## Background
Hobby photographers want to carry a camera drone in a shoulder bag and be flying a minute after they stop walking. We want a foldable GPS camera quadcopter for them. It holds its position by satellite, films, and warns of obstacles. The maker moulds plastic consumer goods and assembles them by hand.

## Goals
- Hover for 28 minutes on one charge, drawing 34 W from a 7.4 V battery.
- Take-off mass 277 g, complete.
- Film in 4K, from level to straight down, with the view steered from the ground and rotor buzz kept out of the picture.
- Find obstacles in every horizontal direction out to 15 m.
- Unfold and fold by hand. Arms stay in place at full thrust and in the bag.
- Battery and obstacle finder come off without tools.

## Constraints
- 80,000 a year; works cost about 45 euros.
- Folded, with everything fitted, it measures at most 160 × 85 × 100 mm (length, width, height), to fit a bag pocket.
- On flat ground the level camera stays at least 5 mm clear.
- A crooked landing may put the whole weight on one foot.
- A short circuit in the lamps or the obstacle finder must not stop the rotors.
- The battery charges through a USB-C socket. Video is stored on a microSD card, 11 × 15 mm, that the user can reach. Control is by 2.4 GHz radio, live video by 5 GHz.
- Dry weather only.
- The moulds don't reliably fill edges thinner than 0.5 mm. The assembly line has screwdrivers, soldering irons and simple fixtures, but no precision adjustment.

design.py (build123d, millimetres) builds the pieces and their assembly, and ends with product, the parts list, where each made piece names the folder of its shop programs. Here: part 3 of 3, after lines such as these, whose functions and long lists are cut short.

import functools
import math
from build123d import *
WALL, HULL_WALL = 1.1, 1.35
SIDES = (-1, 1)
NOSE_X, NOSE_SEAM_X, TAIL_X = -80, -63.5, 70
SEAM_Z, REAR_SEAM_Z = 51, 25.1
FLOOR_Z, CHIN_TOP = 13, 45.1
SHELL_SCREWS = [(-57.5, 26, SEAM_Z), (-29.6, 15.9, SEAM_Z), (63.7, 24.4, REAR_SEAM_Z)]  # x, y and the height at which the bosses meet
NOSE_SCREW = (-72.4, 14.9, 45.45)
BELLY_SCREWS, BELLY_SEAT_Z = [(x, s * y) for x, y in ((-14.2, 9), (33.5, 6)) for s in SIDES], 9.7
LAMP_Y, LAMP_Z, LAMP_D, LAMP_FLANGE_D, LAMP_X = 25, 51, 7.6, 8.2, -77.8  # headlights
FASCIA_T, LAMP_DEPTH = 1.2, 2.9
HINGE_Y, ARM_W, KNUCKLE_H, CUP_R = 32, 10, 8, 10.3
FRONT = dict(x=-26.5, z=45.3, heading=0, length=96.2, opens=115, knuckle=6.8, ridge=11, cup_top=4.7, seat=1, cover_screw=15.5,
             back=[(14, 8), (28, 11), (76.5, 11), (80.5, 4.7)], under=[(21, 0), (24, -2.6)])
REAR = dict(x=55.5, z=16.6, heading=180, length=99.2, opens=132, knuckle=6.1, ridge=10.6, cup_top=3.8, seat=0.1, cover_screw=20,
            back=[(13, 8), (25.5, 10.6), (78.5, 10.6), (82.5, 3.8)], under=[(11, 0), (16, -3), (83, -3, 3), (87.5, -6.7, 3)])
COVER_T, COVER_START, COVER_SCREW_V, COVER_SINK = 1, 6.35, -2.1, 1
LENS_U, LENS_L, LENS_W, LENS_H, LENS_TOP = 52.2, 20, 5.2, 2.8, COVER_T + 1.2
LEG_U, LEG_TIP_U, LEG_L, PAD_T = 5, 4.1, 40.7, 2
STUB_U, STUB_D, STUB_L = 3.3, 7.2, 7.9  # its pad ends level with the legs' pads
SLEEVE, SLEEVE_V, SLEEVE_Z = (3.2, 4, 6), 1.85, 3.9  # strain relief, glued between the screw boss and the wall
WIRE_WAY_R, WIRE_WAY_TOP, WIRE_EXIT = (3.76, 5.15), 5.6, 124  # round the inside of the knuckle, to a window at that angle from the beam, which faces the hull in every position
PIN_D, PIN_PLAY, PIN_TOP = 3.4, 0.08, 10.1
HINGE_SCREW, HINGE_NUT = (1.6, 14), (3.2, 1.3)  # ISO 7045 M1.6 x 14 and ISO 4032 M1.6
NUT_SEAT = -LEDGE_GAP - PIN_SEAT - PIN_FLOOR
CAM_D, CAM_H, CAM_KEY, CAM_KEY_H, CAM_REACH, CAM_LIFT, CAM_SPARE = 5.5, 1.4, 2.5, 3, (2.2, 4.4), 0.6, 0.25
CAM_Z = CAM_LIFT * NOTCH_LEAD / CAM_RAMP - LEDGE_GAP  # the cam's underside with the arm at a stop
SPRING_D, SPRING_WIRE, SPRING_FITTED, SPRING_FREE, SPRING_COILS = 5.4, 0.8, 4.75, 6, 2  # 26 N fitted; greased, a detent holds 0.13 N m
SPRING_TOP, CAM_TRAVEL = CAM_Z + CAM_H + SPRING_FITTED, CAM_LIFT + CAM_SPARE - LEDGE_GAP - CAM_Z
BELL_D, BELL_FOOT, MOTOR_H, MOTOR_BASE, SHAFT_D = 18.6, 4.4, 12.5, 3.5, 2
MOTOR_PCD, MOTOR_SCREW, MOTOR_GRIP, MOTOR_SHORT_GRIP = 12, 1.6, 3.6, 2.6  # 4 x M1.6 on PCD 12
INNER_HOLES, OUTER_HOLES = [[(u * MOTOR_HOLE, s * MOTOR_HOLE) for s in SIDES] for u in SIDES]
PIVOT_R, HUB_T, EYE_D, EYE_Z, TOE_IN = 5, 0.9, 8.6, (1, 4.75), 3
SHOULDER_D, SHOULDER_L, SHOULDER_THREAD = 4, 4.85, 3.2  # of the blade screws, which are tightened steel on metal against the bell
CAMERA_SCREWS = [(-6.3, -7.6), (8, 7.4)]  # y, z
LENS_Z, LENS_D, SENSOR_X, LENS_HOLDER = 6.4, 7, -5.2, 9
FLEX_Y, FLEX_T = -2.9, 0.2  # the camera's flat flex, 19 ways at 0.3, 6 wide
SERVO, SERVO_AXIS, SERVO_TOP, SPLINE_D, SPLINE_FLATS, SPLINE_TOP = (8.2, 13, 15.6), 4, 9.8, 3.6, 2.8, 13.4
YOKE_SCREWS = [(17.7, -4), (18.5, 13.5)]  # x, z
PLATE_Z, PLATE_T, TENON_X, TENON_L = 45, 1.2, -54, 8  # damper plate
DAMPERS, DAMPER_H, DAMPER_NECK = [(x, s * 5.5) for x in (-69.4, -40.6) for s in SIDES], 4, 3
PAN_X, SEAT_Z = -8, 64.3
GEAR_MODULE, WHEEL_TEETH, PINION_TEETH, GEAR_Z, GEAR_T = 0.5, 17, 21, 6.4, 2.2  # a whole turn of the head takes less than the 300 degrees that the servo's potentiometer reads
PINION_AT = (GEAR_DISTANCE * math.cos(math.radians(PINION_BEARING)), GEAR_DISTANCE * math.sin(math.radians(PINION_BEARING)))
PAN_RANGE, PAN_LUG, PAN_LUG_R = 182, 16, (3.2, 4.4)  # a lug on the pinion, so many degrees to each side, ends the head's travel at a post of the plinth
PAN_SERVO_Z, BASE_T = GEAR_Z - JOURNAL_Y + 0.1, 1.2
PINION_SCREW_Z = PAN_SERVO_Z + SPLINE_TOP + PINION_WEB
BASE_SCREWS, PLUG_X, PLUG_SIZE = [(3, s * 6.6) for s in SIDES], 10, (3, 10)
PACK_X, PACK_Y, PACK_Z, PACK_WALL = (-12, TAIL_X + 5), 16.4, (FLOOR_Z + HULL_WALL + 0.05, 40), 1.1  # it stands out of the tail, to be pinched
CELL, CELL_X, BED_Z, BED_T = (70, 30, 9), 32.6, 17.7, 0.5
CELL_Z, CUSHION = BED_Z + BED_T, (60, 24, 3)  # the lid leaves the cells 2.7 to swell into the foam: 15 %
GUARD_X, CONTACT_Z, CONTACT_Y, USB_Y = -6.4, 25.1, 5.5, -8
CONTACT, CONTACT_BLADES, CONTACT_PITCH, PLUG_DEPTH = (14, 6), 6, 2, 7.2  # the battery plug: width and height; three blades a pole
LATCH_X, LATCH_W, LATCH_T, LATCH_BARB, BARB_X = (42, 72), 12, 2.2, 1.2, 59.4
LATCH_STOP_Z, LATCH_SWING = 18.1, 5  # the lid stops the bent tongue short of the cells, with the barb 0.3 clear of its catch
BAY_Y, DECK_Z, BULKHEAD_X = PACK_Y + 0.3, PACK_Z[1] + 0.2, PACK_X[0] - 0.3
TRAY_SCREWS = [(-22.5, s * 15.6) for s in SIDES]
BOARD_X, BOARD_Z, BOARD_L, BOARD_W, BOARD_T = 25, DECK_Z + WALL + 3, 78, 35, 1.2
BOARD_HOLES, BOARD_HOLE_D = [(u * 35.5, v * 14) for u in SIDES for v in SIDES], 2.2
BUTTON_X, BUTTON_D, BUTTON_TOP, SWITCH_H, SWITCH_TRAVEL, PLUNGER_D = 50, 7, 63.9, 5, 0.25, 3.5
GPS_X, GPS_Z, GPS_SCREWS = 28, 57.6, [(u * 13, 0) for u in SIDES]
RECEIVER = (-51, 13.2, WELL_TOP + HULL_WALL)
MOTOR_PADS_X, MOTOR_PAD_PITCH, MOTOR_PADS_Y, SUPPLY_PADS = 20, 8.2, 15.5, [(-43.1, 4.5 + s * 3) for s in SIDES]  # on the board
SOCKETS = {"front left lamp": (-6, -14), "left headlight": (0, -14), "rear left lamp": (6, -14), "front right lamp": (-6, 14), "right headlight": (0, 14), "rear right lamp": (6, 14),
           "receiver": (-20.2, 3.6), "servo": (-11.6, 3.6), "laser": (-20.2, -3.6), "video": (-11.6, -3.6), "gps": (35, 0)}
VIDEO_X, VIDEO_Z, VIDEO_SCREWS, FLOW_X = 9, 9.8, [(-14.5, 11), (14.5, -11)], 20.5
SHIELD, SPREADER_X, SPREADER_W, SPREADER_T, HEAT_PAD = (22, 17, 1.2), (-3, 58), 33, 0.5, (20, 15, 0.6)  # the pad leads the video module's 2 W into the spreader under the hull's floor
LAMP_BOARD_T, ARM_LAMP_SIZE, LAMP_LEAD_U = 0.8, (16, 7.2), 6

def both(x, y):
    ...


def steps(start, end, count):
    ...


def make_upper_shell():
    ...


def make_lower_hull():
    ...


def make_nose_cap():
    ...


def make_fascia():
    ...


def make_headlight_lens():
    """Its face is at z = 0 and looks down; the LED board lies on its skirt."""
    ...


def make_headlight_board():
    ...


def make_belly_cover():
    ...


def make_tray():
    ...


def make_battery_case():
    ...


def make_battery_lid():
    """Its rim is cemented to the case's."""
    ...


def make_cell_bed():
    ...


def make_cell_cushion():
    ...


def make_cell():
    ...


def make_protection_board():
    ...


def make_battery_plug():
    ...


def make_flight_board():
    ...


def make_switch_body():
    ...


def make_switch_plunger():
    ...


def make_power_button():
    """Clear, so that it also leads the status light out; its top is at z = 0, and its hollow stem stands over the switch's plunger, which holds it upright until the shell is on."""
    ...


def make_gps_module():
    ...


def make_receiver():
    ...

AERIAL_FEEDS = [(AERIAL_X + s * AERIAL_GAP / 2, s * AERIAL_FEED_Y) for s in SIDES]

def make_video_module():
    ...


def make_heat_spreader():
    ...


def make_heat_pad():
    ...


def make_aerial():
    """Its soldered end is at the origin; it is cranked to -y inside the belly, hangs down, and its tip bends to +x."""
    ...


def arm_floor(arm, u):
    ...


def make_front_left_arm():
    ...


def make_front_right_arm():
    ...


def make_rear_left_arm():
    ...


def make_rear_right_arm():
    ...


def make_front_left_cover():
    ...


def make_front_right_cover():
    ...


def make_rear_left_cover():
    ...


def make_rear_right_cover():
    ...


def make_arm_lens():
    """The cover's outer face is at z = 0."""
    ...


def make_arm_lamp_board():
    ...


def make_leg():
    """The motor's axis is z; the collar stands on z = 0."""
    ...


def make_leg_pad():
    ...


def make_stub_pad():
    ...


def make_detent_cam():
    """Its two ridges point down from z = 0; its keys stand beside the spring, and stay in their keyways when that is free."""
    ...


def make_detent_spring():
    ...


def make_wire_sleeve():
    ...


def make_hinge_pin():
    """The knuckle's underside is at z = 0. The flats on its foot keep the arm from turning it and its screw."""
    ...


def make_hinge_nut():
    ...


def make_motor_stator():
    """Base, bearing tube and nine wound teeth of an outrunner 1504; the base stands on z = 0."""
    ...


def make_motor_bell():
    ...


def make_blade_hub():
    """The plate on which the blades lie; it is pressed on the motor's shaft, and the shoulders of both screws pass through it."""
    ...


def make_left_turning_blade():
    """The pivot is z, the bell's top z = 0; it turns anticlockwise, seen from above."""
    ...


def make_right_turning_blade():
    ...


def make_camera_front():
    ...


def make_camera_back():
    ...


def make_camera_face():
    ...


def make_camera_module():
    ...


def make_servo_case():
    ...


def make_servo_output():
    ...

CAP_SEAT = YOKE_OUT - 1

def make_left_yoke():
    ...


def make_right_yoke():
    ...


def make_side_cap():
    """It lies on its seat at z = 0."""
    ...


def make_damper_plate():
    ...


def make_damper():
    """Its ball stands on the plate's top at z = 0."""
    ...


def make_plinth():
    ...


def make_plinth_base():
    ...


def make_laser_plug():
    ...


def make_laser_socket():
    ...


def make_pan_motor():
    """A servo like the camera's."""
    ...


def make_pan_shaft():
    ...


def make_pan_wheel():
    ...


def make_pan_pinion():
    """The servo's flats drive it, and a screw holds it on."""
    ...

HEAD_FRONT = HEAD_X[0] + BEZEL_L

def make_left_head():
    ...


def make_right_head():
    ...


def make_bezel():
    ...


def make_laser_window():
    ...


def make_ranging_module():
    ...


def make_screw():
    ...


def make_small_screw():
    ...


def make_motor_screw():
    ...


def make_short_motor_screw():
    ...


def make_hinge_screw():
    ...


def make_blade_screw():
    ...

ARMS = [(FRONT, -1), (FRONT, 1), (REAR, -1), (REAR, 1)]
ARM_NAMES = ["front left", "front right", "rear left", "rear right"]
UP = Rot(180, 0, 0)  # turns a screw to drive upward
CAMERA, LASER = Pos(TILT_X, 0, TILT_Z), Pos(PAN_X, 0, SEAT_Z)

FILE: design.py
def hand(arm, side):
    """+1 where the arm's own +y points to the fuselage; these rotors turn clockwise."""
    return -side if arm is FRONT else side


def at_arm(arm, side, u=0, v=0, z=0):
    """v counts toward the fuselage."""
    return Pos(arm["x"], side * HINGE_Y, arm["z"]) * Rot(0, 0, arm["heading"]) * Pos(u, v * hand(arm, side), z)


def at_motor(arm, side, u=0, v=0, z=0):
    return at_arm(arm, side, arm["length"] + u, v, arm["seat"] + z)


def at_blade(arm, side, inner):
    return at_motor(arm, side, 0, PIVOT_R if inner else -PIVOT_R, MOTOR_H) * Rot(0, 0, 180 - (0 if inner else TOE_IN * hand(arm, side)))


if __name__ == "__main__":
    tapping, small, motor_screw, short_screw, blade_screw = make_screw(), make_small_screw(), make_motor_screw(), make_short_motor_screw(), make_blade_screw()
    pin, hinge_screw, nut, cam, spring, sleeve = make_hinge_pin(), make_hinge_screw(), make_hinge_nut(), make_detent_cam(), make_detent_spring(), make_wire_sleeve()
    stator, bell, hub, left_blade, right_blade = make_motor_stator(), make_motor_bell(), make_blade_hub(), make_left_turning_blade(), make_right_turning_blade()
    arm_lens, arm_lamp, leg, leg_pad, stub_pad = make_arm_lens(), make_arm_lamp_board(), make_leg(), make_leg_pad(), make_stub_pad()
    lamp_lens, lamp_board, cell, damper, side_cap, aerial = make_headlight_lens(), make_headlight_board(), make_cell(), make_damper(), make_side_cap(), make_aerial()
    front_sole, rear_sole = FRONT["under"][-1][1], REAR["under"][-1][1]
    assembly = Compound(children=[
        Pos(0, 0, 0) * make_lower_hull(),  # Lower hull-1
        Pos(0, 0, 0) * make_upper_shell(),  # Upper shell-1
        Pos(0, 0, 0) * make_belly_cover(),  # Belly cover-1
        Pos(0, 0, 0) * make_nose_cap(),  # Nose cap-1
        Pos(0, 0, 0) * make_fascia(),  # Fascia-1
        *[Pos(LAMP_X, s * LAMP_Y, LAMP_Z) * Rot(0, 90, 0) * lamp_lens for s in SIDES],  # Headlight lens
        *[Pos(LAMP_X + LAMP_DEPTH + LAMP_BOARD_T, s * LAMP_Y, LAMP_Z) * Rot(0, -90, 0) * lamp_board for s in SIDES],  # Headlight board
        Pos(0, 0, 0) * make_tray(),  # Tray-1
        Pos(0, 0, 0) * make_battery_plug(),  # Battery plug-1
        Pos(BOARD_X, 0, BOARD_Z) * make_flight_board(),  # Flight board-1
        Pos(BUTTON_X, 0, BOARD_Z + BOARD_T) * make_switch_body(),  # Power switch-1
        Pos(BUTTON_X, 0, BOARD_Z + BOARD_T) * make_switch_plunger(),  # Switch plunger-1
        Pos(BUTTON_X, 0, BUTTON_TOP) * make_power_button(),  # Power button-1
        Pos(GPS_X, 0, GPS_Z) * make_gps_module(),  # GPS module-1
        Pos(*RECEIVER) * make_receiver(),  # Receiver-1
        Pos(VIDEO_X, 0, VIDEO_Z) * make_video_module(),  # Video module-1
        *[Pos(*feed, VIDEO_Z + 1) * Rot(0, 0, 90 + 90 * s) * aerial for feed, s in zip(AERIAL_FEEDS, SIDES)],  # Aerial
        Pos(0, 0, FLOOR_Z - SPREADER_T) * make_heat_spreader(),  # Heat spreader-1
        Pos(VIDEO_X, 0, VIDEO_Z + 1 + SHIELD[2]) * make_heat_pad(),  # Heat pad-1
        Pos(0, 0, 0) * make_battery_case(),  # Battery case-1
        Pos(0, 0, 0) * make_battery_lid(),  # Battery lid-1
        *[Pos(CELL_X, 0, CELL_Z + k * CELL[2]) * cell for k in range(2)],  # Battery cell
        Pos(CELL_X, 0, BED_Z) * make_cell_bed(),  # Cell bed-1
        Pos(CELL_X, 0, CELL_Z + 2 * CELL[2]) * make_cell_cushion(),  # Cell cushion-1
        Pos(0, 0, 0) * make_protection_board(),  # Protection board-1
        at_arm(FRONT, -1) * make_front_left_arm(),  # Front left arm-1
        at_arm(FRONT, 1) * make_front_right_arm(),  # Front right arm-1
        at_arm(REAR, -1) * make_rear_left_arm(),  # Rear left arm-1
        at_arm(REAR, 1) * make_rear_right_arm(),  # Rear right arm-1
        at_arm(FRONT, -1) * make_front_left_cover(),  # Front left cover-1
        at_arm(FRONT, 1) * make_front_right_cover(),  # Front right cover-1
        at_arm(REAR, -1) * make_rear_left_cover(),  # Rear left cover-1
        at_arm(REAR, 1) * make_rear_right_cover(),  # Rear right cover-1
        *[at_arm(a, s, LENS_U, 0, arm_floor(a, LENS_U)) * arm_lens for a, s in ARMS],  # Arm lens
        *[at_arm(a, s, LENS_U, 0, arm_floor(a, LENS_U) + LENS_TOP + LAMP_BOARD_T) * UP * arm_lamp for a, s in ARMS],  # Arm lamp board
        *[at_arm(FRONT, s, FRONT["length"], 0, front_sole) * leg for s in SIDES],  # Leg
        *[at_arm(FRONT, s, FRONT["length"] + LEG_TIP_U, 0, front_sole - LEG_L - PAD_T) * leg_pad for s in SIDES],  # Leg pad
        *[at_arm(REAR, s, REAR["length"] + STUB_U, 0, rear_sole - STUB_L - PAD_T) * stub_pad for s in SIDES],  # Stub pad
        *[at_arm(a, s) * pin for a, s in ARMS],  # Hinge pin
        *[at_arm(a, s, z=PIN_TOP) * hinge_screw for a, s in ARMS],  # Hinge screw
        *[at_arm(a, s, z=NUT_SEAT - HINGE_NUT[1]) * nut for a, s in ARMS],  # Hinge nut
        *[at_arm(a, s, z=CAM_Z) * cam for a, s in ARMS],  # Detent cam
        *[at_arm(a, s, z=CAM_Z + CAM_H) * spring for a, s in ARMS],  # Detent spring
        *[at_arm(a, s, a["cover_screw"] - SLEEVE[2] / 2, SLEEVE_V, SLEEVE_Z) * Rot(0, 90, 0) * sleeve for a, s in ARMS],  # Wire sleeve
        *[at_motor(a, s) * stator for a, s in ARMS],  # Motor stator
        *[at_motor(a, s) * bell for a, s in ARMS],  # Motor bell
        *[at_motor(a, s, z=MOTOR_H) * hub for a, s in ARMS],  # Blade hub
        *[at_blade(a, s, inner) * right_blade for a, s in ARMS if hand(a, s) > 0 for inner in (True, False)],  # Right-turning blade
        *[at_blade(a, s, inner) * left_blade for a, s in ARMS if hand(a, s) < 0 for inner in (True, False)],  # Left-turning blade
        *[at_motor(a, s, 0, v * PIVOT_R, MOTOR_H + SHOULDER_L) * blade_screw for a, s in ARMS for v in SIDES],  # Blade screw
        *[at_motor(a, s, u, v, -MOTOR_GRIP) * UP * motor_screw for a, s in ARMS for u, v in INNER_HOLES],  # Motor screw
        *[at_motor(a, s, u, v, -MOTOR_SHORT_GRIP) * UP * short_screw for a, s in ARMS for u, v in OUTER_HOLES],  # Short motor screw
        *[at_arm(a, s, a["cover_screw"], COVER_SCREW_V, arm_floor(a, a["cover_screw"]) + COVER_SINK) * UP * tapping for a, s in ARMS],  # Cover screw
        CAMERA * make_camera_front(),  # Camera front-1
        CAMERA * make_camera_back(),  # Camera back-1
        CAMERA * make_camera_face(),  # Camera face-1
        CAMERA * make_camera_module(),  # Camera module-1
        CAMERA * make_servo_case(),  # Tilt servo case-1
        CAMERA * make_servo_output(),  # Tilt servo output-1
        CAMERA * make_left_yoke(),  # Left yoke-1
        CAMERA * make_right_yoke(),  # Right yoke-1
        *[CAMERA * Pos(0, s * CAP_SEAT, 0) * Rot(-90 * s, 0, 0) * side_cap for s in SIDES],  # Side cap
        *[CAMERA * Pos(WALL, y, z) * Rot(0, 90, 0) * tapping for y, z in CAMERA_SCREWS],  # Camera screw
        *[CAMERA * Pos(x, WALL, z) * Rot(-90, 0, 0) * tapping for x, z in YOKE_SCREWS],  # Yoke screw
        CAMERA * Pos(0, SPLINE_TOP + WALL, 0) * Rot(-90, 0, 0) * small,  # Servo screw-1
        LASER * Pos(*PINION_AT, PINION_SCREW_Z) * small,  # Servo screw-2
        Pos(0, 0, PLATE_Z) * make_damper_plate(),  # Damper plate-1
        *[Pos(x, y, PLATE_Z + PLATE_T) * damper for x, y in DAMPERS],  # Damper
        LASER * make_plinth(),  # Plinth-1
        LASER * make_plinth_base(),  # Plinth base-1
        LASER * Pos(PLUG_X, 0, 0) * make_laser_plug(),  # Laser plug-1
        LASER * Pos(PLUG_X, 0, 0) * make_laser_socket(),  # Laser socket-1
        LASER * Pos(*PINION_AT, PAN_SERVO_Z) * Rot(90, 0, 0) * make_pan_motor(),  # Pan motor-1
        LASER * Pos(*PINION_AT, PAN_SERVO_Z) * Rot(90, 0, 0) * make_pan_shaft(),  # Pan motor shaft-1
        LASER * Pos(*PINION_AT, GEAR_Z) * make_pan_pinion(),  # Pan pinion-1
        LASER * Pos(0, 0, GEAR_Z) * make_pan_wheel(),  # Pan wheel-1
        LASER * make_left_head(),  # Left head-1
        LASER * make_right_head(),  # Right head-1
        LASER * make_bezel(),  # Bezel-1
        LASER * make_laser_window(),  # Laser window-1
        LASER * make_ranging_module(),  # Ranging module-1
        *[LASER * Pos(x, y, 0) * UP * small for x, y in BASE_SCREWS],  # Plinth screw
        *[Pos(x, s * y, z - WALL) * UP * tapping for x, y, z in SHELL_SCREWS for s in SIDES],  # Shell screw
        *[Pos(NOSE_SCREW[0], s * NOSE_SCREW[1], NOSE_SCREW[2] - WALL) * UP * tapping for s in SIDES],  # Nose screw
        *[Pos(x, y, BELLY_SEAT_Z - 1) * UP * tapping for x, y in BELLY_SCREWS],  # Belly screw
        *[Pos(x, y, DECK_Z + WALL) * tapping for x, y in TRAY_SCREWS],  # Tray screw
        *[Pos(BOARD_X + x, y, BOARD_Z + BOARD_T) * tapping for x, y in BOARD_HOLES],  # Board screw
        *[Pos(GPS_X + x, y, GPS_Z) * UP * tapping for x, y in GPS_SCREWS],  # GPS screw
        *[Pos(VIDEO_X + x, y, VIDEO_Z) * UP * small for x, y in VIDEO_SCREWS],  # Video screw
    ])

    GREY, DARK, BLACK = "#8b8e94 plastic", "#48494c plastic", "#161618 plastic"
    MOTOR = "brushless outrunner motor 1504, 2100 KV, 25 W, shaft 2"
    SERVO_NAME = "sub-micro servo 2 g with potentiometer, plastic gears 250:1, 5 V, 0.03 N m"
    PAN_NAME = "sub-micro servo 2 g with potentiometer, 300 degrees, plastic gears 250:1, 5 V, 0.03 N m"
    SWITCH = "tactile switch 6 x 6 x 5, surface mount, 1.6 N"

    def made(folder, material, finish):
        return {"folder": folder, "material": material, "finish": finish}

    def bought(name, finish, material, grams, **more):
        return {"bought": name, "finish": finish, "material": material, "grams": grams, **more}

    def tapped(d, pitch, spots, start, end):
        return [{"male": False, "d": d, "pitch": pitch, "from": [x, y, start], "to": [x, y, end]} for x, y in spots]

    def copies(name, *numbers):
        return [f"{name}-{n}" for n in numbers]

    def point(place):
        return [round(v, 3) for v in place.position]

    def put(names, way=None, travel=0):
        names = [names] if isinstance(names, str) else names
        return {"put": names, "from": way, "travel": travel} if way else {"put": names}

    ABOVE, BELOW, AHEAD, BEHIND, TO_LEFT, TO_RIGHT = [0, 0, 1], [0, 0, -1], [-1, 0, 0], [1, 0, 0], [0, -1, 0], [0, 1, 0]
    bodies, joints, joins, stops, followers, springs, drives, arm_groups, after_shell = {"frame": []}, [], [], [], [], [], [], [], []
    OPEN = {f"{name} fold": arm["opens"] for name, (arm, _) in zip(ARM_NAMES, ARMS)}
    for k, (name, (arm, side)) in enumerate(zip(ARM_NAMES, ARMS)):
        n, title, turn, front = k + 1, name.capitalize(), hand(arm, side), arm is FRONT
        beam_copy, cover_copy, pair = f"{title} arm-1", f"{title} cover-1", (2 * k + 1, 2 * k + 2)
        blades = copies("Right-turning blade" if turn > 0 else "Left-turning blade", *((1, 2) if front else (3, 4)))
        foot = [f"Leg-{n}", f"Leg pad-{n}"] if front else [f"Stub pad-{n - 2}"]
        bodies[f"{name} arm"] = [beam_copy, cover_copy, *foot, *(f"{p}-{n}" for p in ("Arm lens", "Arm lamp board", "Motor stator", "Cover screw", "Detent spring", "Wire sleeve")),
                                 *copies("Motor screw", *pair), *copies("Short motor screw", *pair)]
        bodies[f"{name} cam"] = [f"Detent cam-{n}"]
        bodies[f"{name} rotor"] = [f"Motor bell-{n}", f"Blade hub-{n}", *copies("Blade screw", *pair)]
        hinge = point(at_arm(arm, side))
        joints += [{"name": f"{name} fold", "type": "hinge", "on": "frame", "moves": f"{name} arm", "at": hinge, "axis": [0, 0, -turn], "range": [0, arm["opens"]],
                    "holds_by": [f"Detent cam-{n}", "Lower hull-1"]},
                   {"name": f"{name} detent", "type": "slide", "on": f"{name} arm", "moves": f"{name} cam", "at": hinge, "axis": ABOVE, "range": [0, CAM_TRAVEL]},
                   {"name": f"{name} rotor", "type": "hinge", "on": f"{name} arm", "moves": f"{name} rotor", "at": point(at_motor(arm, side)), "axis": [0, 0, -turn], "after": OPEN}]
        for blade, which, way, swing in zip(blades, ("inner", "outer"), (-turn, turn), (90, 90 + TOE_IN)):
            bodies[f"{name} {which} blade"] = [blade]
            # a blade is free on its screw's shoulder: spin throws it out and holds it there
            joints += [{"name": f"{name} {which} blade", "type": "hinge", "on": f"{name} rotor", "moves": f"{name} {which} blade", "at": point(at_blade(arm, side, which == "inner")),
                        "axis": [0, 0, way], "range": [0, 2 * swing], "holds_by": "load", "after": OPEN}]
        stops += [{"joint": f"{name} fold", "at": at, "between": [beam_copy, "Lower hull-1"]} for at in (0, arm["opens"])]
        followers += [{"joint": f"{name} detent", "between": [f"Detent cam-{n}", "Lower hull-1"], "toward": -1}]
        springs += [{"copy": f"Detent spring-{n}", "from": [f"{name} cam", point(at_arm(arm, side, z=CAM_Z + CAM_H))], "to": [f"{name} arm", point(at_arm(arm, side, z=SPRING_TOP))]}]
        drives += [{"joint": f"{name} rotor", "by": [f"Motor stator-{n}", f"Motor bell-{n}"], "rated": 0.015, "peak": 0.04, "speed": 93000}]
        joins += [[f"Arm lens-{n}", cover_copy, "glue"], [f"Arm lamp board-{n}", f"Arm lens-{n}", "glue"], [cover_copy, beam_copy, "glue"], [foot[-1], foot[0] if front else cover_copy, "glue"],
                  [f"Wire sleeve-{n}", beam_copy, "glue"], [f"Blade hub-{n}", f"Motor bell-{n}", "press"], [f"Hinge nut-{n}", "Lower hull-1", "press"]]
        ends = [*([put(foot[0], BELOW, 50)] if front else []), put(copies("Short motor screw", *pair), BELOW, 45 if front else 16), *([put(foot[-1], BELOW, 5)] if front else [])]
        rotor = [*(put(blade, ABOVE, 10) for blade in blades), put(copies("Blade screw", *pair), ABOVE, 12)]
        # the hinge is filled with the arm upside down and its keys in view; grease keeps spring and cam on the pin, and the keys stay 1.8 deep with the spring free
        arm_groups += [{"group": f"{name} cover", "steps": [put(cover_copy), put(f"Arm lens-{n}", ABOVE, 12), put(f"Arm lamp board-{n}", ABOVE, 8)]},
                       {"group": f"{name} arm", "steps": [
                           put(beam_copy), put([f"Motor stator-{n}", f"Motor bell-{n}"], ABOVE, 14), *([] if front else ends), put(f"Wire sleeve-{n}", BELOW, 20),
                           put(f"@{name} cover", BELOW, 20), put([*copies("Motor screw", *pair), f"Cover screw-{n}"], BELOW, 25), put(f"Blade hub-{n}", ABOVE, 6), *([] if front else [put(foot[-1], BELOW, 5), *rotor]),
                           put(f"Hinge pin-{n}", ABOVE, 14), put(f"Detent spring-{n}", BELOW, 25), put(f"Detent cam-{n}", BELOW, 25)]}]
        after_shell += [*ends, *rotor] if front else []

    bodies["camera"] = ["Camera front-1", "Camera back-1", "Camera face-1", "Camera module-1", "Tilt servo case-1", *copies("Camera screw", 1, 2)]
    bodies["laser head"] = ["Left head-1", "Right head-1", "Bezel-1", "Laser window-1", "Ranging module-1", "Pan wheel-1"]
    bodies["pan pinion"] = ["Pan pinion-1", "Pan motor shaft-1", "Servo screw-2"]
    bodies["battery"] = ["Battery case-1", "Battery lid-1", "Protection board-1", *copies("Battery cell", 1, 2), "Cell bed-1", "Cell cushion-1"]
    bodies["power button"] = ["Power button-1", "Switch plunger-1"]
    joints += [{"name": "camera tilt", "type": "hinge", "on": "frame", "moves": "camera", "at": point(CAMERA), "axis": TO_LEFT, "range": [0, 90]},
               {"name": "laser pan", "type": "hinge", "on": "frame", "moves": "laser head", "at": point(LASER), "axis": ABOVE, "range": [-PAN_RANGE, PAN_RANGE]},
               {"name": "pan pinion", "type": "hinge", "on": "frame", "moves": "pan pinion", "at": point(LASER * Pos(*PINION_AT)), "axis": ABOVE},
               {"name": "power button", "type": "slide", "on": "frame", "moves": "power button", "at": [BUTTON_X, 0, BUTTON_TOP], "axis": BELOW, "range": [0, SWITCH_TRAVEL], "holds_by": "hand"},
               {"name": "battery", "type": "slide", "on": "frame", "moves": "battery", "at": [sum(PACK_X) / 2, 0, REAR_SEAM_Z], "axis": BEHIND, "range": [0, TAIL_X - PACK_X[0] + 3],
                "comes_out": True, "after": {"battery latch": LATCH_SWING}, "holds_by": ["Battery case-1", "Lower hull-1"]}]
    limbs = [{"name": "battery latch", "of": "Battery case-1", "box": [[LATCH_X[0], -LATCH_W / 2 - 0.5, 9], [LATCH_X[1] + 0.5, LATCH_W / 2 + 0.5, PACK_Z[0] + LATCH_T + 0.3]],
              "at": [LATCH_X[0], 0, PACK_Z[0] + LATCH_T / 2], "axis": TO_LEFT, "range": [0, LATCH_SWING]}]
    stops += [{"joint": "laser pan", "at": s * PAN_RANGE, "between": ["Pan pinion-1", "Plinth-1"]} for s in SIDES]
    drives += [{"joint": "camera tilt", "by": ["Tilt servo output-1", "Tilt servo case-1"], "rated": 0.01, "peak": 0.03, "speed": 300},
               {"joint": "laser pan", "by": ["Pan motor-1", "Pan motor shaft-1"], "rated": 0.006, "peak": 0.017, "speed": 300}]
    joins += [["Fascia-1", "Nose cap-1", "glue"], ["Receiver-1", "Lower hull-1", "glue"], ["Battery lid-1", "Battery case-1", "glue"], ["Battery plug-1", "Tray-1", "glue"],
              ["Cell bed-1", "Battery case-1", "glue"], ["Battery cell-1", "Cell bed-1", "glue"], ["Battery cell-2", "Battery cell-1", "glue"], ["Cell cushion-1", "Battery cell-2", "glue"],
              ["Heat spreader-1", "Lower hull-1", "glue"], ["Heat pad-1", "Video module-1", "glue"], ["Power switch-1", "Flight board-1", "solder"],
              ["Camera face-1", "Camera front-1", "glue"], ["Camera module-1", "Camera front-1", "glue"], ["Side cap-1", "Left yoke-1", "glue"], ["Side cap-2", "Right yoke-1", "glue"],
              ["Plinth-1", "Upper shell-1", "snap"], ["Laser socket-1", "Upper shell-1", "glue"], ["Laser plug-1", "Plinth base-1", "glue"], ["Pan motor-1", "Plinth base-1", "glue"],
              ["Pan pinion-1", "Pan motor shaft-1", "press"], ["Pan wheel-1", "Left head-1", "glue"], ["Left head-1", "Right head-1", "glue"], ["Bezel-1", "Left head-1", "glue"],
              ["Bezel-1", "Right head-1", "glue"], ["Laser window-1", "Bezel-1", "glue"], ["Ranging module-1", "Laser window-1", "glue"]]
    for n in (1, 2):
        joins += [[f"Headlight lens-{n}", "Fascia-1", "glue"], [f"Headlight board-{n}", f"Headlight lens-{n}", "glue"], [f"Aerial-{n}", "Video module-1", "solder"]]

    order = [
        *arm_groups,
        {"group": "nose", "steps": [put("Fascia-1"), put(copies("Headlight lens", 1, 2), BEHIND, 8), put(copies("Headlight board", 1, 2), BEHIND, 5), put("Nose cap-1", BEHIND, 10)]},
        {"group": "deck", "steps": [put("Tray-1"), put("Battery plug-1", BELOW, 18), put("Flight board-1", ABOVE, 5), put(["Power switch-1", "Switch plunger-1"], ABOVE, 5),
                                    put([*copies("Board screw", 1, 2, 3, 4), "Power button-1"], ABOVE, 14)]},
        {"group": "top", "steps": [put("Upper shell-1"), put(["Laser socket-1", "GPS module-1"], BELOW, 45), put(copies("GPS screw", 1, 2), BELOW, 42)]},
        {"group": "camera", "steps": [put("Camera front-1"), put("Camera module-1", BEHIND, 16), put(["Tilt servo case-1", "Tilt servo output-1"], BEHIND, 10), put("Camera back-1", BEHIND, 8),
                                      put(copies("Camera screw", 1, 2), BEHIND, 20), put("Camera face-1", AHEAD, 6)]},
        {"group": "camera mount", "steps": [put("Left yoke-1"), put(["Damper plate-1", "@camera"], TO_RIGHT, 20), put("Right yoke-1", TO_RIGHT, 20), put([*copies("Yoke screw", 1, 2), "Servo screw-1"], TO_RIGHT, 28),
                                            put("Side cap-1", TO_LEFT, 5), put("Side cap-2", TO_RIGHT, 5), put(copies("Damper", 1, 2, 3, 4), ABOVE, 8)]},
        {"group": "laser head", "steps": [put("Bezel-1"), put("Laser window-1", BEHIND, 8), put("Ranging module-1", BEHIND, 8)]},
        {"group": "head shell", "steps": [put("Left head-1"), put("Right head-1", TO_RIGHT, 5), put("@laser head", AHEAD, 10)]},
        {"group": "pan drive", "steps": [put("Plinth base-1"), put("Laser plug-1", ABOVE, 10), put(["Pan motor-1", "Pan motor shaft-1"], ABOVE, 12), put("Pan pinion-1", ABOVE, 5), put("Servo screw-2", ABOVE, 6)]},
        {"group": "laser module", "steps": [put("Plinth-1"), put("@head shell", ABOVE, 10), put("Pan wheel-1", BELOW, 16), put("@pan drive", BELOW, 16), put(copies("Plinth screw", 1, 2), BELOW, 10)]},
        {"group": "battery", "steps": [put("Battery case-1"), put(["Protection board-1", "Cell bed-1"], ABOVE, 14), put("Battery cell-1", ABOVE, 20), put("Battery cell-2", ABOVE, 12), put("Cell cushion-1", ABOVE, 5),
                                       put("Battery lid-1", ABOVE, 24)]},
        {"group": "video", "steps": [put("Video module-1"), put(copies("Aerial", 1, 2), BELOW, 6), put("Heat pad-1", ABOVE, 5)]},
        put("Lower hull-1"), put(copies("Hinge nut", 1, 2, 3, 4), BELOW, 35), put("@nose", ABOVE, 16), put(copies("Nose screw", 1, 2), BELOW, 42), put("@camera mount", BELOW, 55), put("Receiver-1", ABOVE, 8),
        # each hinge is closed by its own screw, which also loads the spring; an arm comes off again without the others
        *({"put": [f"@{name} arm"], "path": [[0, 0, SPRING_FREE - SPRING_FITTED + CAM_LIFT + 0.1], [0, 30 * s, 0]]} for name, s in zip(ARM_NAMES[2:], SIDES)), put(copies("Hinge screw", 3, 4), ABOVE, 32),
        put([f"@{name} arm" for name in ARM_NAMES[:2]], ABOVE, 16), put(copies("Hinge screw", 1, 2), ABOVE, 16),
        # the hull is still open while the motors' wires are soldered and the leads plugged in; the shell's two leads are long enough to be plugged with it raised
        put("@deck", ABOVE, 45), put(copies("Tray screw", 1, 2), ABOVE, 24),
        # it slides forward under the folded front arms and drops on the pins; with the arms open it comes straight down
        {"put": ["@top"], "path": [[0, 0, 8.5], [48, 0, 0], [0, 0, 40]]}, put(copies("Shell screw", 1, 2, 3, 4, 5, 6), BELOW, 58), *after_shell,
        put("Heat spreader-1", BELOW, 8), put("@video", BELOW, 14), put(copies("Video screw", 1, 2), BELOW, 16), put("Belly cover-1", BELOW, 15), put(copies("Belly screw", 1, 2, 3, 4), BELOW, 16),
        put("@laser module", ABOVE, 14), put("@battery", BEHIND, 95),
    ]

    def wires(d, colours, *way, ends=()):
        """A bundle with one wire of each colour. way: (body, point), with a direction, and with the line along which the wires lie flat; ends: the pads to which it fans out."""
        spots, aside, runs = [Vector(*w[1]) for w in way], Vector(0.3, 0.9, 0.1), [[] for _ in colours]
        legs = [(b - a).normalized() for a, b in zip(spots, spots[1:])]
        spread = d / 2 / math.sin(math.pi / len(colours)) if len(colours) > 1 else 0
        for stop, spot, come, go in zip(way, spots, legs[:1] + legs, legs + legs[-1:]):
            heading = (Vector(*stop[2]) if len(stop) > 2 else come + go).normalized()
            aside = (aside - heading * aside.dot(heading)).normalized()
            for k, run in enumerate(runs):
                angle = 2 * math.pi * k / len(colours)
                off = Vector(*stop[3]) * d * (k - (len(colours) - 1) / 2) if len(stop) > 3 else (aside * math.cos(angle) + heading.cross(aside) * math.sin(angle)) * spread
                run.append([stop[0], *([round(v, 3) for v in p] for p in (spot + off, heading))])
        for run, (x, y) in zip(runs, ends):
            run.append(["frame", [BOARD_X + x, y, BOARD_Z + BOARD_T], BELOW])
        return [{"d": d, "finish": f"{colour} plastic", "through": run} for colour, run in zip(colours, runs)]

    def fixed(*spots, side=1):
        return [("frame", (x, side * y, z)) for x, y, z in spots]

    def to_socket(name, poles, *way):
        """30 AWG wires that end in a JST SH plug; its pins face the middle of the board."""
        (x, y), offsets = SOCKETS[name], steps((poles - 1) / 2, (1 - poles) / 2, poles - 1)
        pins = [(x - math.copysign(k, y * k), y - math.copysign(1.3, y)) if y else (x - 1.3, k) for k in offsets]
        return wires(0.5, ["red", "black", "white", "yellow", "green", "blue"][:poles], *way, ends=pins)

    # Rails and loads:
    #   7.4 V, 20 A at most for longer than 2 s and 36 A peak: cells > protection board > battery plug > two 16 AWG leads > shunt of the flight board, by which the controller limits the throttle
    #   rotors: four sensorless bridges of 10 A on the flight board > three 24 AWG silicone wires in each arm (3.6 A at 25 W, 8.8 A at the peak torque) > motor
    #     the wires run round inside the knuckle, so folding asks 5 mm of the loop that lies beside each hinge
    #   5 V, 2 A from the board's step-down converter, switched by the power button: video module (which feeds the camera at 3.3 V), GPS, receiver, tilt servo,
    #     through a resettable fuse the laser socket (pan servo and ranging module), and through another and three transistors the headlights and arm lamps
    #   3.3 V, 0.15 A from the battery through a regulator of its own, so that no short on 5 V stops the rotors: processors, inertial sensor, barometer
    #   no stop button: the remote control disarms the bridges, and pulling the battery isolates them
    cables, way_r = [], sum(WIRE_WAY_R) / 2
    for name, (arm, side) in zip(ARM_NAMES, ARMS):
        along = lambda *spots: [(f"{name} arm", point(at_arm(arm, side, *spot))) for spot in spots]
        aimed = lambda u, v, z, angle: (*along((u, v, z))[0], list(at_arm(arm, side, math.cos(math.radians(angle)), math.sin(math.radians(angle))).position - at_arm(arm, side).position))
        polar = lambda r, angle, z, heading: aimed(r * math.cos(math.radians(angle)), r * math.sin(math.radians(angle)), z, heading)
        in_sleeve = lambda z: [aimed(arm["cover_screw"] + u, SLEEVE_V, SLEEVE_Z + z, 180) for u in (SLEEVE[2] / 2, -SLEEVE[2] / 2)]
        in_knuckle = lambda z: [aimed(6.5, 2.95, z, 180), polar(way_r, 42, z, 156), polar(way_r, 72, z, 162), polar(way_r, 102, z, 187), polar(5.4, WIRE_EXIT + 1, z, 158), polar(7.3, WIRE_EXIT + 1, z, 105)]
        end, wire_z, lamp_z = arm["length"], arm["seat"] + 1.25, arm_floor(arm, LENS_U) + LENS_TOP + LAMP_BOARD_T
        if arm is FRONT:
            motor_way = [(*fixed((-24, 21, 48.8), side=side)[0], (0.4, -side, 0.3), ABOVE), *fixed((-20.5, 15.5, 51), (-15, 13, 53.3), (-8, 13.5, 55), side=side)]
            lamp_way = fixed((-24, 21.5, 51.5), (-20, 18, 54), (-12, 17.5, 56.5), (-2, 17.6, 57), (13.5, 15, 56), side=side)
        else:
            past_tray = [(*stop, ABOVE, BEHIND) for stop in fixed((57, 18.9, 34), (57, 18.9, 46), side=side)]
            motor_way = [*fixed((52.6, 21.2, 20.6), (55, 19.3, 26.5), side=side), *past_tray, *fixed((57.5, 16, 53), (52, 13.5, 57.5), (46.5, 15, 54), side=side)]
            lamp_way = fixed((51.5, 22, 23), (51, 19.6, 27.5), (52, 19, 34), (52, 19, 44), (46, 18.6, 54), (39, 15, 57), (34, 14.5, 53.5), side=side)
        pads = [(MOTOR_PADS_X * (-1 if arm is FRONT else 1) + k * MOTOR_PAD_PITCH, side * MOTOR_PADS_Y) for k in (-1, 0, 1)]
        cables += wires(1.3, ["red", "black", "white"], *along((end - 8.4, 0, wire_z - 0.4), (end - 15, 0, wire_z - 0.7), (end - 28, 0.4, 3.6), (34, 1, 4.4)), *in_sleeve(-0.15),
                        *((*stop, ABOVE) for stop in in_knuckle(3)), *motor_way, ends=pads)
        cables += to_socket(f"{name} lamp", 2, (*along((LENS_U - LAMP_LEAD_U, 0, lamp_z))[0], ABOVE), *along((LENS_U - 10, -1.8, lamp_z + 3), (32, 1.2, 6.6)), *in_sleeve(1.1), *in_knuckle(5.25), *lamp_way)
    for side, name in zip(SIDES, ("left", "right")):
        cables += to_socket(f"{name} headlight", 2, *fixed((LAMP_X + LAMP_DEPTH + LAMP_BOARD_T, LAMP_Y, LAMP_Z), (-68, 23, 52), (-58, 21, 53.5), (-40, 21, 54.5), (-27, 21.5, 54.8), (-14, 17.5, 58.5), (0, 13, 59), (20, 13, 55), side=side))
    for (x, y), colour in zip(SUPPLY_PADS, ("black", "red")):
        cables += wires(2.4, [colour], *fixed((BOARD_X + x, y, CONTACT_Z + CONTACT[1] / 2), (BOARD_X + x, y, BOARD_Z)))
    camera = lambda *spot: ("camera", point(CAMERA * Pos(*spot)))
    laser = lambda body, *spot: (body, point(LASER * Pos(*spot)))
    bight = lambda y: [(*camera(12.5, y, 12), (1, 0, 0.5)), (*fixed((-49.8, y, 37.4))[0], (0.3, 0, 1)), *fixed((-52, y, 39.6), (-58, y, 39.8), (-60, y, 41.6), (-57.5, y, 43.3), (-52.5, y, 43.5))]  # slack for the camera's tilt, between the yoke's cheeks
    cables += [
        *wires(FLEX_T, ["orange"], camera(SENSOR_X + 1.8, FLEX_Y, LENS_Z + 2.6), camera(3, FLEX_Y, 9.2), *bight(FLEX_Y),
               *fixed(*((x, FLEX_Y, z) for x, z in ((-50.5, 45.5), (-50, 51.5), (-45, 55), (-35, 54), (-29.5, 44), (-24.8, 30), (-20.5, 19), (-16, 12.8), (VIDEO_X - 17, 12))))),
        *to_socket("servo", 3, camera(0, 1.6, SERVO_AXIS), camera(3.5, 1.6, 8.2), *bight(1.6), *fixed((-51, 3, 45.5), (-51.5, 3.5, 52), (-46, 4, 57), (-34, 7, 56), (-22, 9.5, 52.5), (-8, 9, 52.5), (8.5, 5.5, 54.5))),
        *to_socket("video", 4, *fixed((VIDEO_X - 17, 4, 12), (-14.5, 4, 12.6), (-19.6, 3.5, 17.5), (-22.8, 3, 25), (-22.6, -1, 36), (-22.4, -5, 45), (-15, -8, 51.5), (-2, -8.5, 53.5), (9, -5.5, 54.5))),
        *to_socket("receiver", 4, *fixed((RECEIVER[0] + 8, RECEIVER[1], RECEIVER[2] + 0.7), (-37, 11.2, 53), (-28, 9.5, 52), (-15, 6, 51.5), (-2, 4, 53.5))),
        *wires(0.8, ["grey"], *fixed((RECEIVER[0] - 8, RECEIVER[1], RECEIVER[2] + 0.6), (-63, 10, 53), (-65, 2, 53.6), (-65, -17, 53))),  # 2.4 GHz aerial
        # the shell's two leads lie in service loops
        *to_socket("laser", 5, ("frame", (PAN_X + PLUG_X, 0, SEAT_Z - 5.4), BELOW), *fixed((6, 3, 55.8), (13, 8, 53.4), (28, 8.5, 52.5), (40, 6, 52), (42, -1, 52), (34, -3, 52.5), (20, -1.5, 53.5), (9, -1.5, 54))),
        *to_socket("gps", 6, ("frame", (GPS_X, -8.5, GPS_Z - 2.9), BELOW), *fixed((24, -9, 51.5), (19.5, -9.5, 52.5), (20, -13, 56), (30, -13.5, 60), (45, -13, 59), (57, -9.5, 58), (64, -3, 57), (63, 5, 57), (58.7, 2, 54.5))),
        *wires(0.5, ["red", "black", "white"], (*laser("frame", PLUG_X, 3, 2.4), ABOVE), laser("frame", 7, 3, 5), laser("frame", 1, 3, 3.5), laser("frame", PINION_AT[0] + SERVO[0] / 2, 3, 3)),
        *wires(0.5, ["red", "black", "yellow", "green"], (*laser("frame", PLUG_X, -2, 2.4), ABOVE), laser("frame", 7.2, -2.5, 5), laser("frame", 3, -1.5, 3.4), (*laser("frame", 0, 0, 6.6), ABOVE),
               (*laser("laser head", 0, 0, 17), ABOVE), (*laser("laser head", HEAD_FRONT + 2.5, 0, 22), AHEAD)),
    ]
    for y, z, colour in ((-8, 21, "black"), (8, 21, "white"), (8, 30, "white"), (-8, 30, "red")):  # the cells' tabs
        cables += wires(1.2, [colour], *(("battery", (x, y, z)) for x in (CELL_X - CELL[0] / 2, GUARD_X + 1)))

    product = {
        "name": "folding GPS camera quadcopter",
        "yearly": 80000,
        "pieces": {
            "Lower hull": made("lower_hull", "ABS", GREY), "Upper shell": made("upper_shell", "ABS", GREY), "Belly cover": made("belly_cover", "ABS", GREY),
            "Nose cap": made("nose_cap", "ABS", GREY), "Fascia": made("fascia", "ABS", BLACK), "Tray": made("tray", "ABS", BLACK),
            "Headlight lens": made("headlight_lens", "PC", "white plastic"), "Arm lens": made("arm_lens", "PC", "clear"), "Power button": made("power_button", "PC", "clear"),
            "Headlight board": made("headlight_board", "FR4", "white plastic"), "Arm lamp board": made("arm_lamp_board", "FR4", "white plastic"), "Flight board": made("flight_board", "FR4", "green plastic"),
            "Aerial": made("aerial", "brass C260", "nickel"), "Heat spreader": made("heat_spreader", "aluminium 1050-H14", "aluminium"),
            "Battery case": made("battery_case", "ABS V0", DARK), "Battery lid": made("battery_lid", "ABS V0", DARK),
            "Cell bed": made("cell_bed", "PC", BLACK), "Cell cushion": made("cell_cushion", "foam", "black foam"),
            **{f"{name.capitalize()} {what}": made(f"{name} {what}".replace(" ", "_"), "PC-ABS", GREY) for name in ARM_NAMES for what in ("arm", "cover")},
            "Leg": made("leg", "PC-ABS", GREY), "Leg pad": made("leg_pad", "rubber EPDM", "grey rubber"), "Stub pad": made("stub_pad", "rubber EPDM", "grey rubber"),
            "Hinge pin": made("hinge_pin", "alloy steel 42CrMo4", "blackened steel"), "Detent cam": made("detent_cam", "acetal (POM)", "white plastic"), "Detent spring": made("detent_spring", "spring steel", "steel"),
            "Blade hub": made("blade_hub", "acetal (POM)", BLACK), "Right-turning blade": made("right_turning_blade", "PA6-GF30", BLACK), "Left-turning blade": made("left_turning_blade", "PA6-GF30", BLACK),
            "Camera front": made("camera_front", "ABS", DARK), "Camera back": made("camera_back", "ABS", DARK), "Camera face": made("camera_face", "ABS", BLACK),
            "Left yoke": made("left_yoke", "ABS", DARK), "Right yoke": made("right_yoke", "ABS", DARK), "Side cap": made("side_cap", "ABS", DARK), "Damper plate": made("damper_plate", "ABS", DARK),
            "Plinth": made("plinth", "ABS", DARK), "Plinth base": made("plinth_base", "ABS", DARK), "Left head": made("left_head", "ABS", DARK), "Right head": made("right_head", "ABS", DARK),
            "Bezel": made("bezel", "ABS", DARK), "Laser window": made("laser_window", "PC", "#2c2d30 plastic"),
            "Pan wheel": made("pan_wheel", "PA6", "white plastic"), "Pan pinion": made("pan_pinion", "acetal (POM)", "white plastic"),
            "Motor stator": bought(MOTOR, "copper", "aluminium base, copper on silicon steel", 5.2, threads=tapped(MOTOR_SCREW, 0.35, INNER_HOLES + OUTER_HOLES, 0, MOTOR_BASE - 0.3)),
            "Motor bell": bought(MOTOR, "polished aluminium", "aluminium and steel", 4.3, threads=tapped(2, 0.4, both(0, PIVOT_R), MOTOR_H, 8.8)),
            "Tilt servo case": bought(SERVO_NAME, "black plastic", "pa6", 2), "Tilt servo output": bought(SERVO_NAME, "white plastic", "pom", 0.1),
            "Pan motor": bought(PAN_NAME, "black plastic", "pa6", 2), "Pan motor shaft": bought(PAN_NAME, "white plastic", "pom", 0.1),
            "Power switch": bought(SWITCH, "black plastic", "pa6", 0.25), "Switch plunger": bought(SWITCH, "grey plastic", "pom", 0.03),
            "Camera module": bought("camera module 4K with 120 degree lens, 3.3 V 0.5 W", "black plastic", "plastic, glass, FR4", 2),
            "Ranging module": bought("laser ranging module 20 m, serial, 5 V 0.4 W", "black plastic", "plastic, FR4", 1.6),
            "GPS module": bought("GPS and compass module with 18 mm patch antenna, 5 V 0.2 W", "#c9a58a plastic", "ceramic, FR4", 7.5),
            "Video module": bought("5 GHz Wi-Fi video module with optical flow camera and card holder, 5 V 2 W", "tin", "FR4, tinplate", 5.5),
            "Receiver": bought("2.4 GHz receiver module, serial, 5 V 0.2 W", "green paint", "FR4, tinplate", 0.8),
            "Battery cell": bought("high-rate lithium polymer pouch cell 903070, 3.7 V 2.2 Ah, 10 C, 20 C for 2 s", "silver foil", "foil pouch, lithium polymer", 34),
            "Protection board": bought("2S 7.4 V protection and USB-C charging module with thermistor and blade socket, 25 A, 40 A for 2 s, trips at 50 A", "green paint", "FR4", 2.5),
            "Battery plug": bought("battery blade plug, 2 poles of 3 blades, keyed, 24 A, 40 A for 2 s", "black plastic", "pa6, plated brass", 1.2),
            "Laser plug": bought("pin plug, 5 poles, 2 mm pitch", "black plastic", "pa6, plated brass", 0.2), "Laser socket": bought("pin socket, 5 poles, 2 mm pitch", "black plastic", "pa6, plated brass", 0.3),
            "Damper": bought("gimbal damper ball 6 x 4, silicone", "black rubber", "silicone", 0.16),
            "Wire sleeve": bought("neoprene cable sleeve 3.2 x 4, 6 long", "black rubber", "rubber CR", 0.03),
            "Heat pad": bought("thermal gap pad 20 x 15 x 0.6, silicone, 3 W/mK", "grey rubber", "silicone", 0.5),
            "Hinge screw": {"bought": "ISO7045 M1.6x14 with nylon locking patch"}, "Hinge nut": {"bought": "ISO4032 M1.6"},
            "Blade screw": bought("propeller shoulder screw M2, shoulder 4 x 4.85, wafer head 7, with thread lock patch", "blackened steel", "steel", 0.8,
                                  threads=[{"male": True, "d": 2, "pitch": 0.4, "from": [0, 0, -SHOULDER_L], "to": [0, 0, -SHOULDER_L - SHOULDER_THREAD]}]),
            "Motor screw": {"bought": "ISO7045 M1.6x6 with nylon locking patch"}, "Short motor screw": {"bought": "ISO7045 M1.6x5 with nylon locking patch"},
            **{f"{place} screw": {"bought": "TAPPING 1.7x5"} for place in ("Cover", "Camera", "Yoke", "Shell", "Nose", "Belly", "Tray", "Board", "GPS")},
            **{f"{place} screw": {"bought": "TAPPING 1.4x4"} for place in ("Servo", "Plinth", "Video")},
        },
        "bodies": bodies, "joins": joins, "joints": joints, "limbs": limbs, "stops": stops, "followers": followers, "springs": springs, "drives": drives,
        "couples": [{"follows": "pan pinion", "drive": "laser pan", "ratio": -WHEEL_TEETH / PINION_TEETH, "between": ["Pan pinion-1", "Pan wheel-1"]}],
        "cables": cables,
        "order": order,
        "balances": True,
        "show": [{"move": {f"{name} fold": FRONT["opens"] for name in ARM_NAMES[:2]}, "seconds": 1}, {"move": {f"{name} fold": REAR["opens"] for name in ARM_NAMES[2:]}, "seconds": 1},
                 {"move": {f"{name} {which} blade": swing for name in ARM_NAMES for which, swing in (("inner", 90), ("outer", 90 + TOE_IN))}, "seconds": 0.6},
                 {"light": True, "seconds": 0.2},
                 {"move": {**{f"{name} rotor": 1080 for name in ARM_NAMES}, "camera tilt": 90, "laser pan": 180}, "seconds": 1.7, "steady": True},
                 {"move": {**{f"{name} rotor": 2160 for name in ARM_NAMES}, "camera tilt": 0, "laser pan": -90}, "seconds": 1.7, "steady": True}],
        "spec": {"grams": 277, "size": [160, 85, 100], "volts": 7.4, "watts": 34, "run_hours": 0.47},
    }
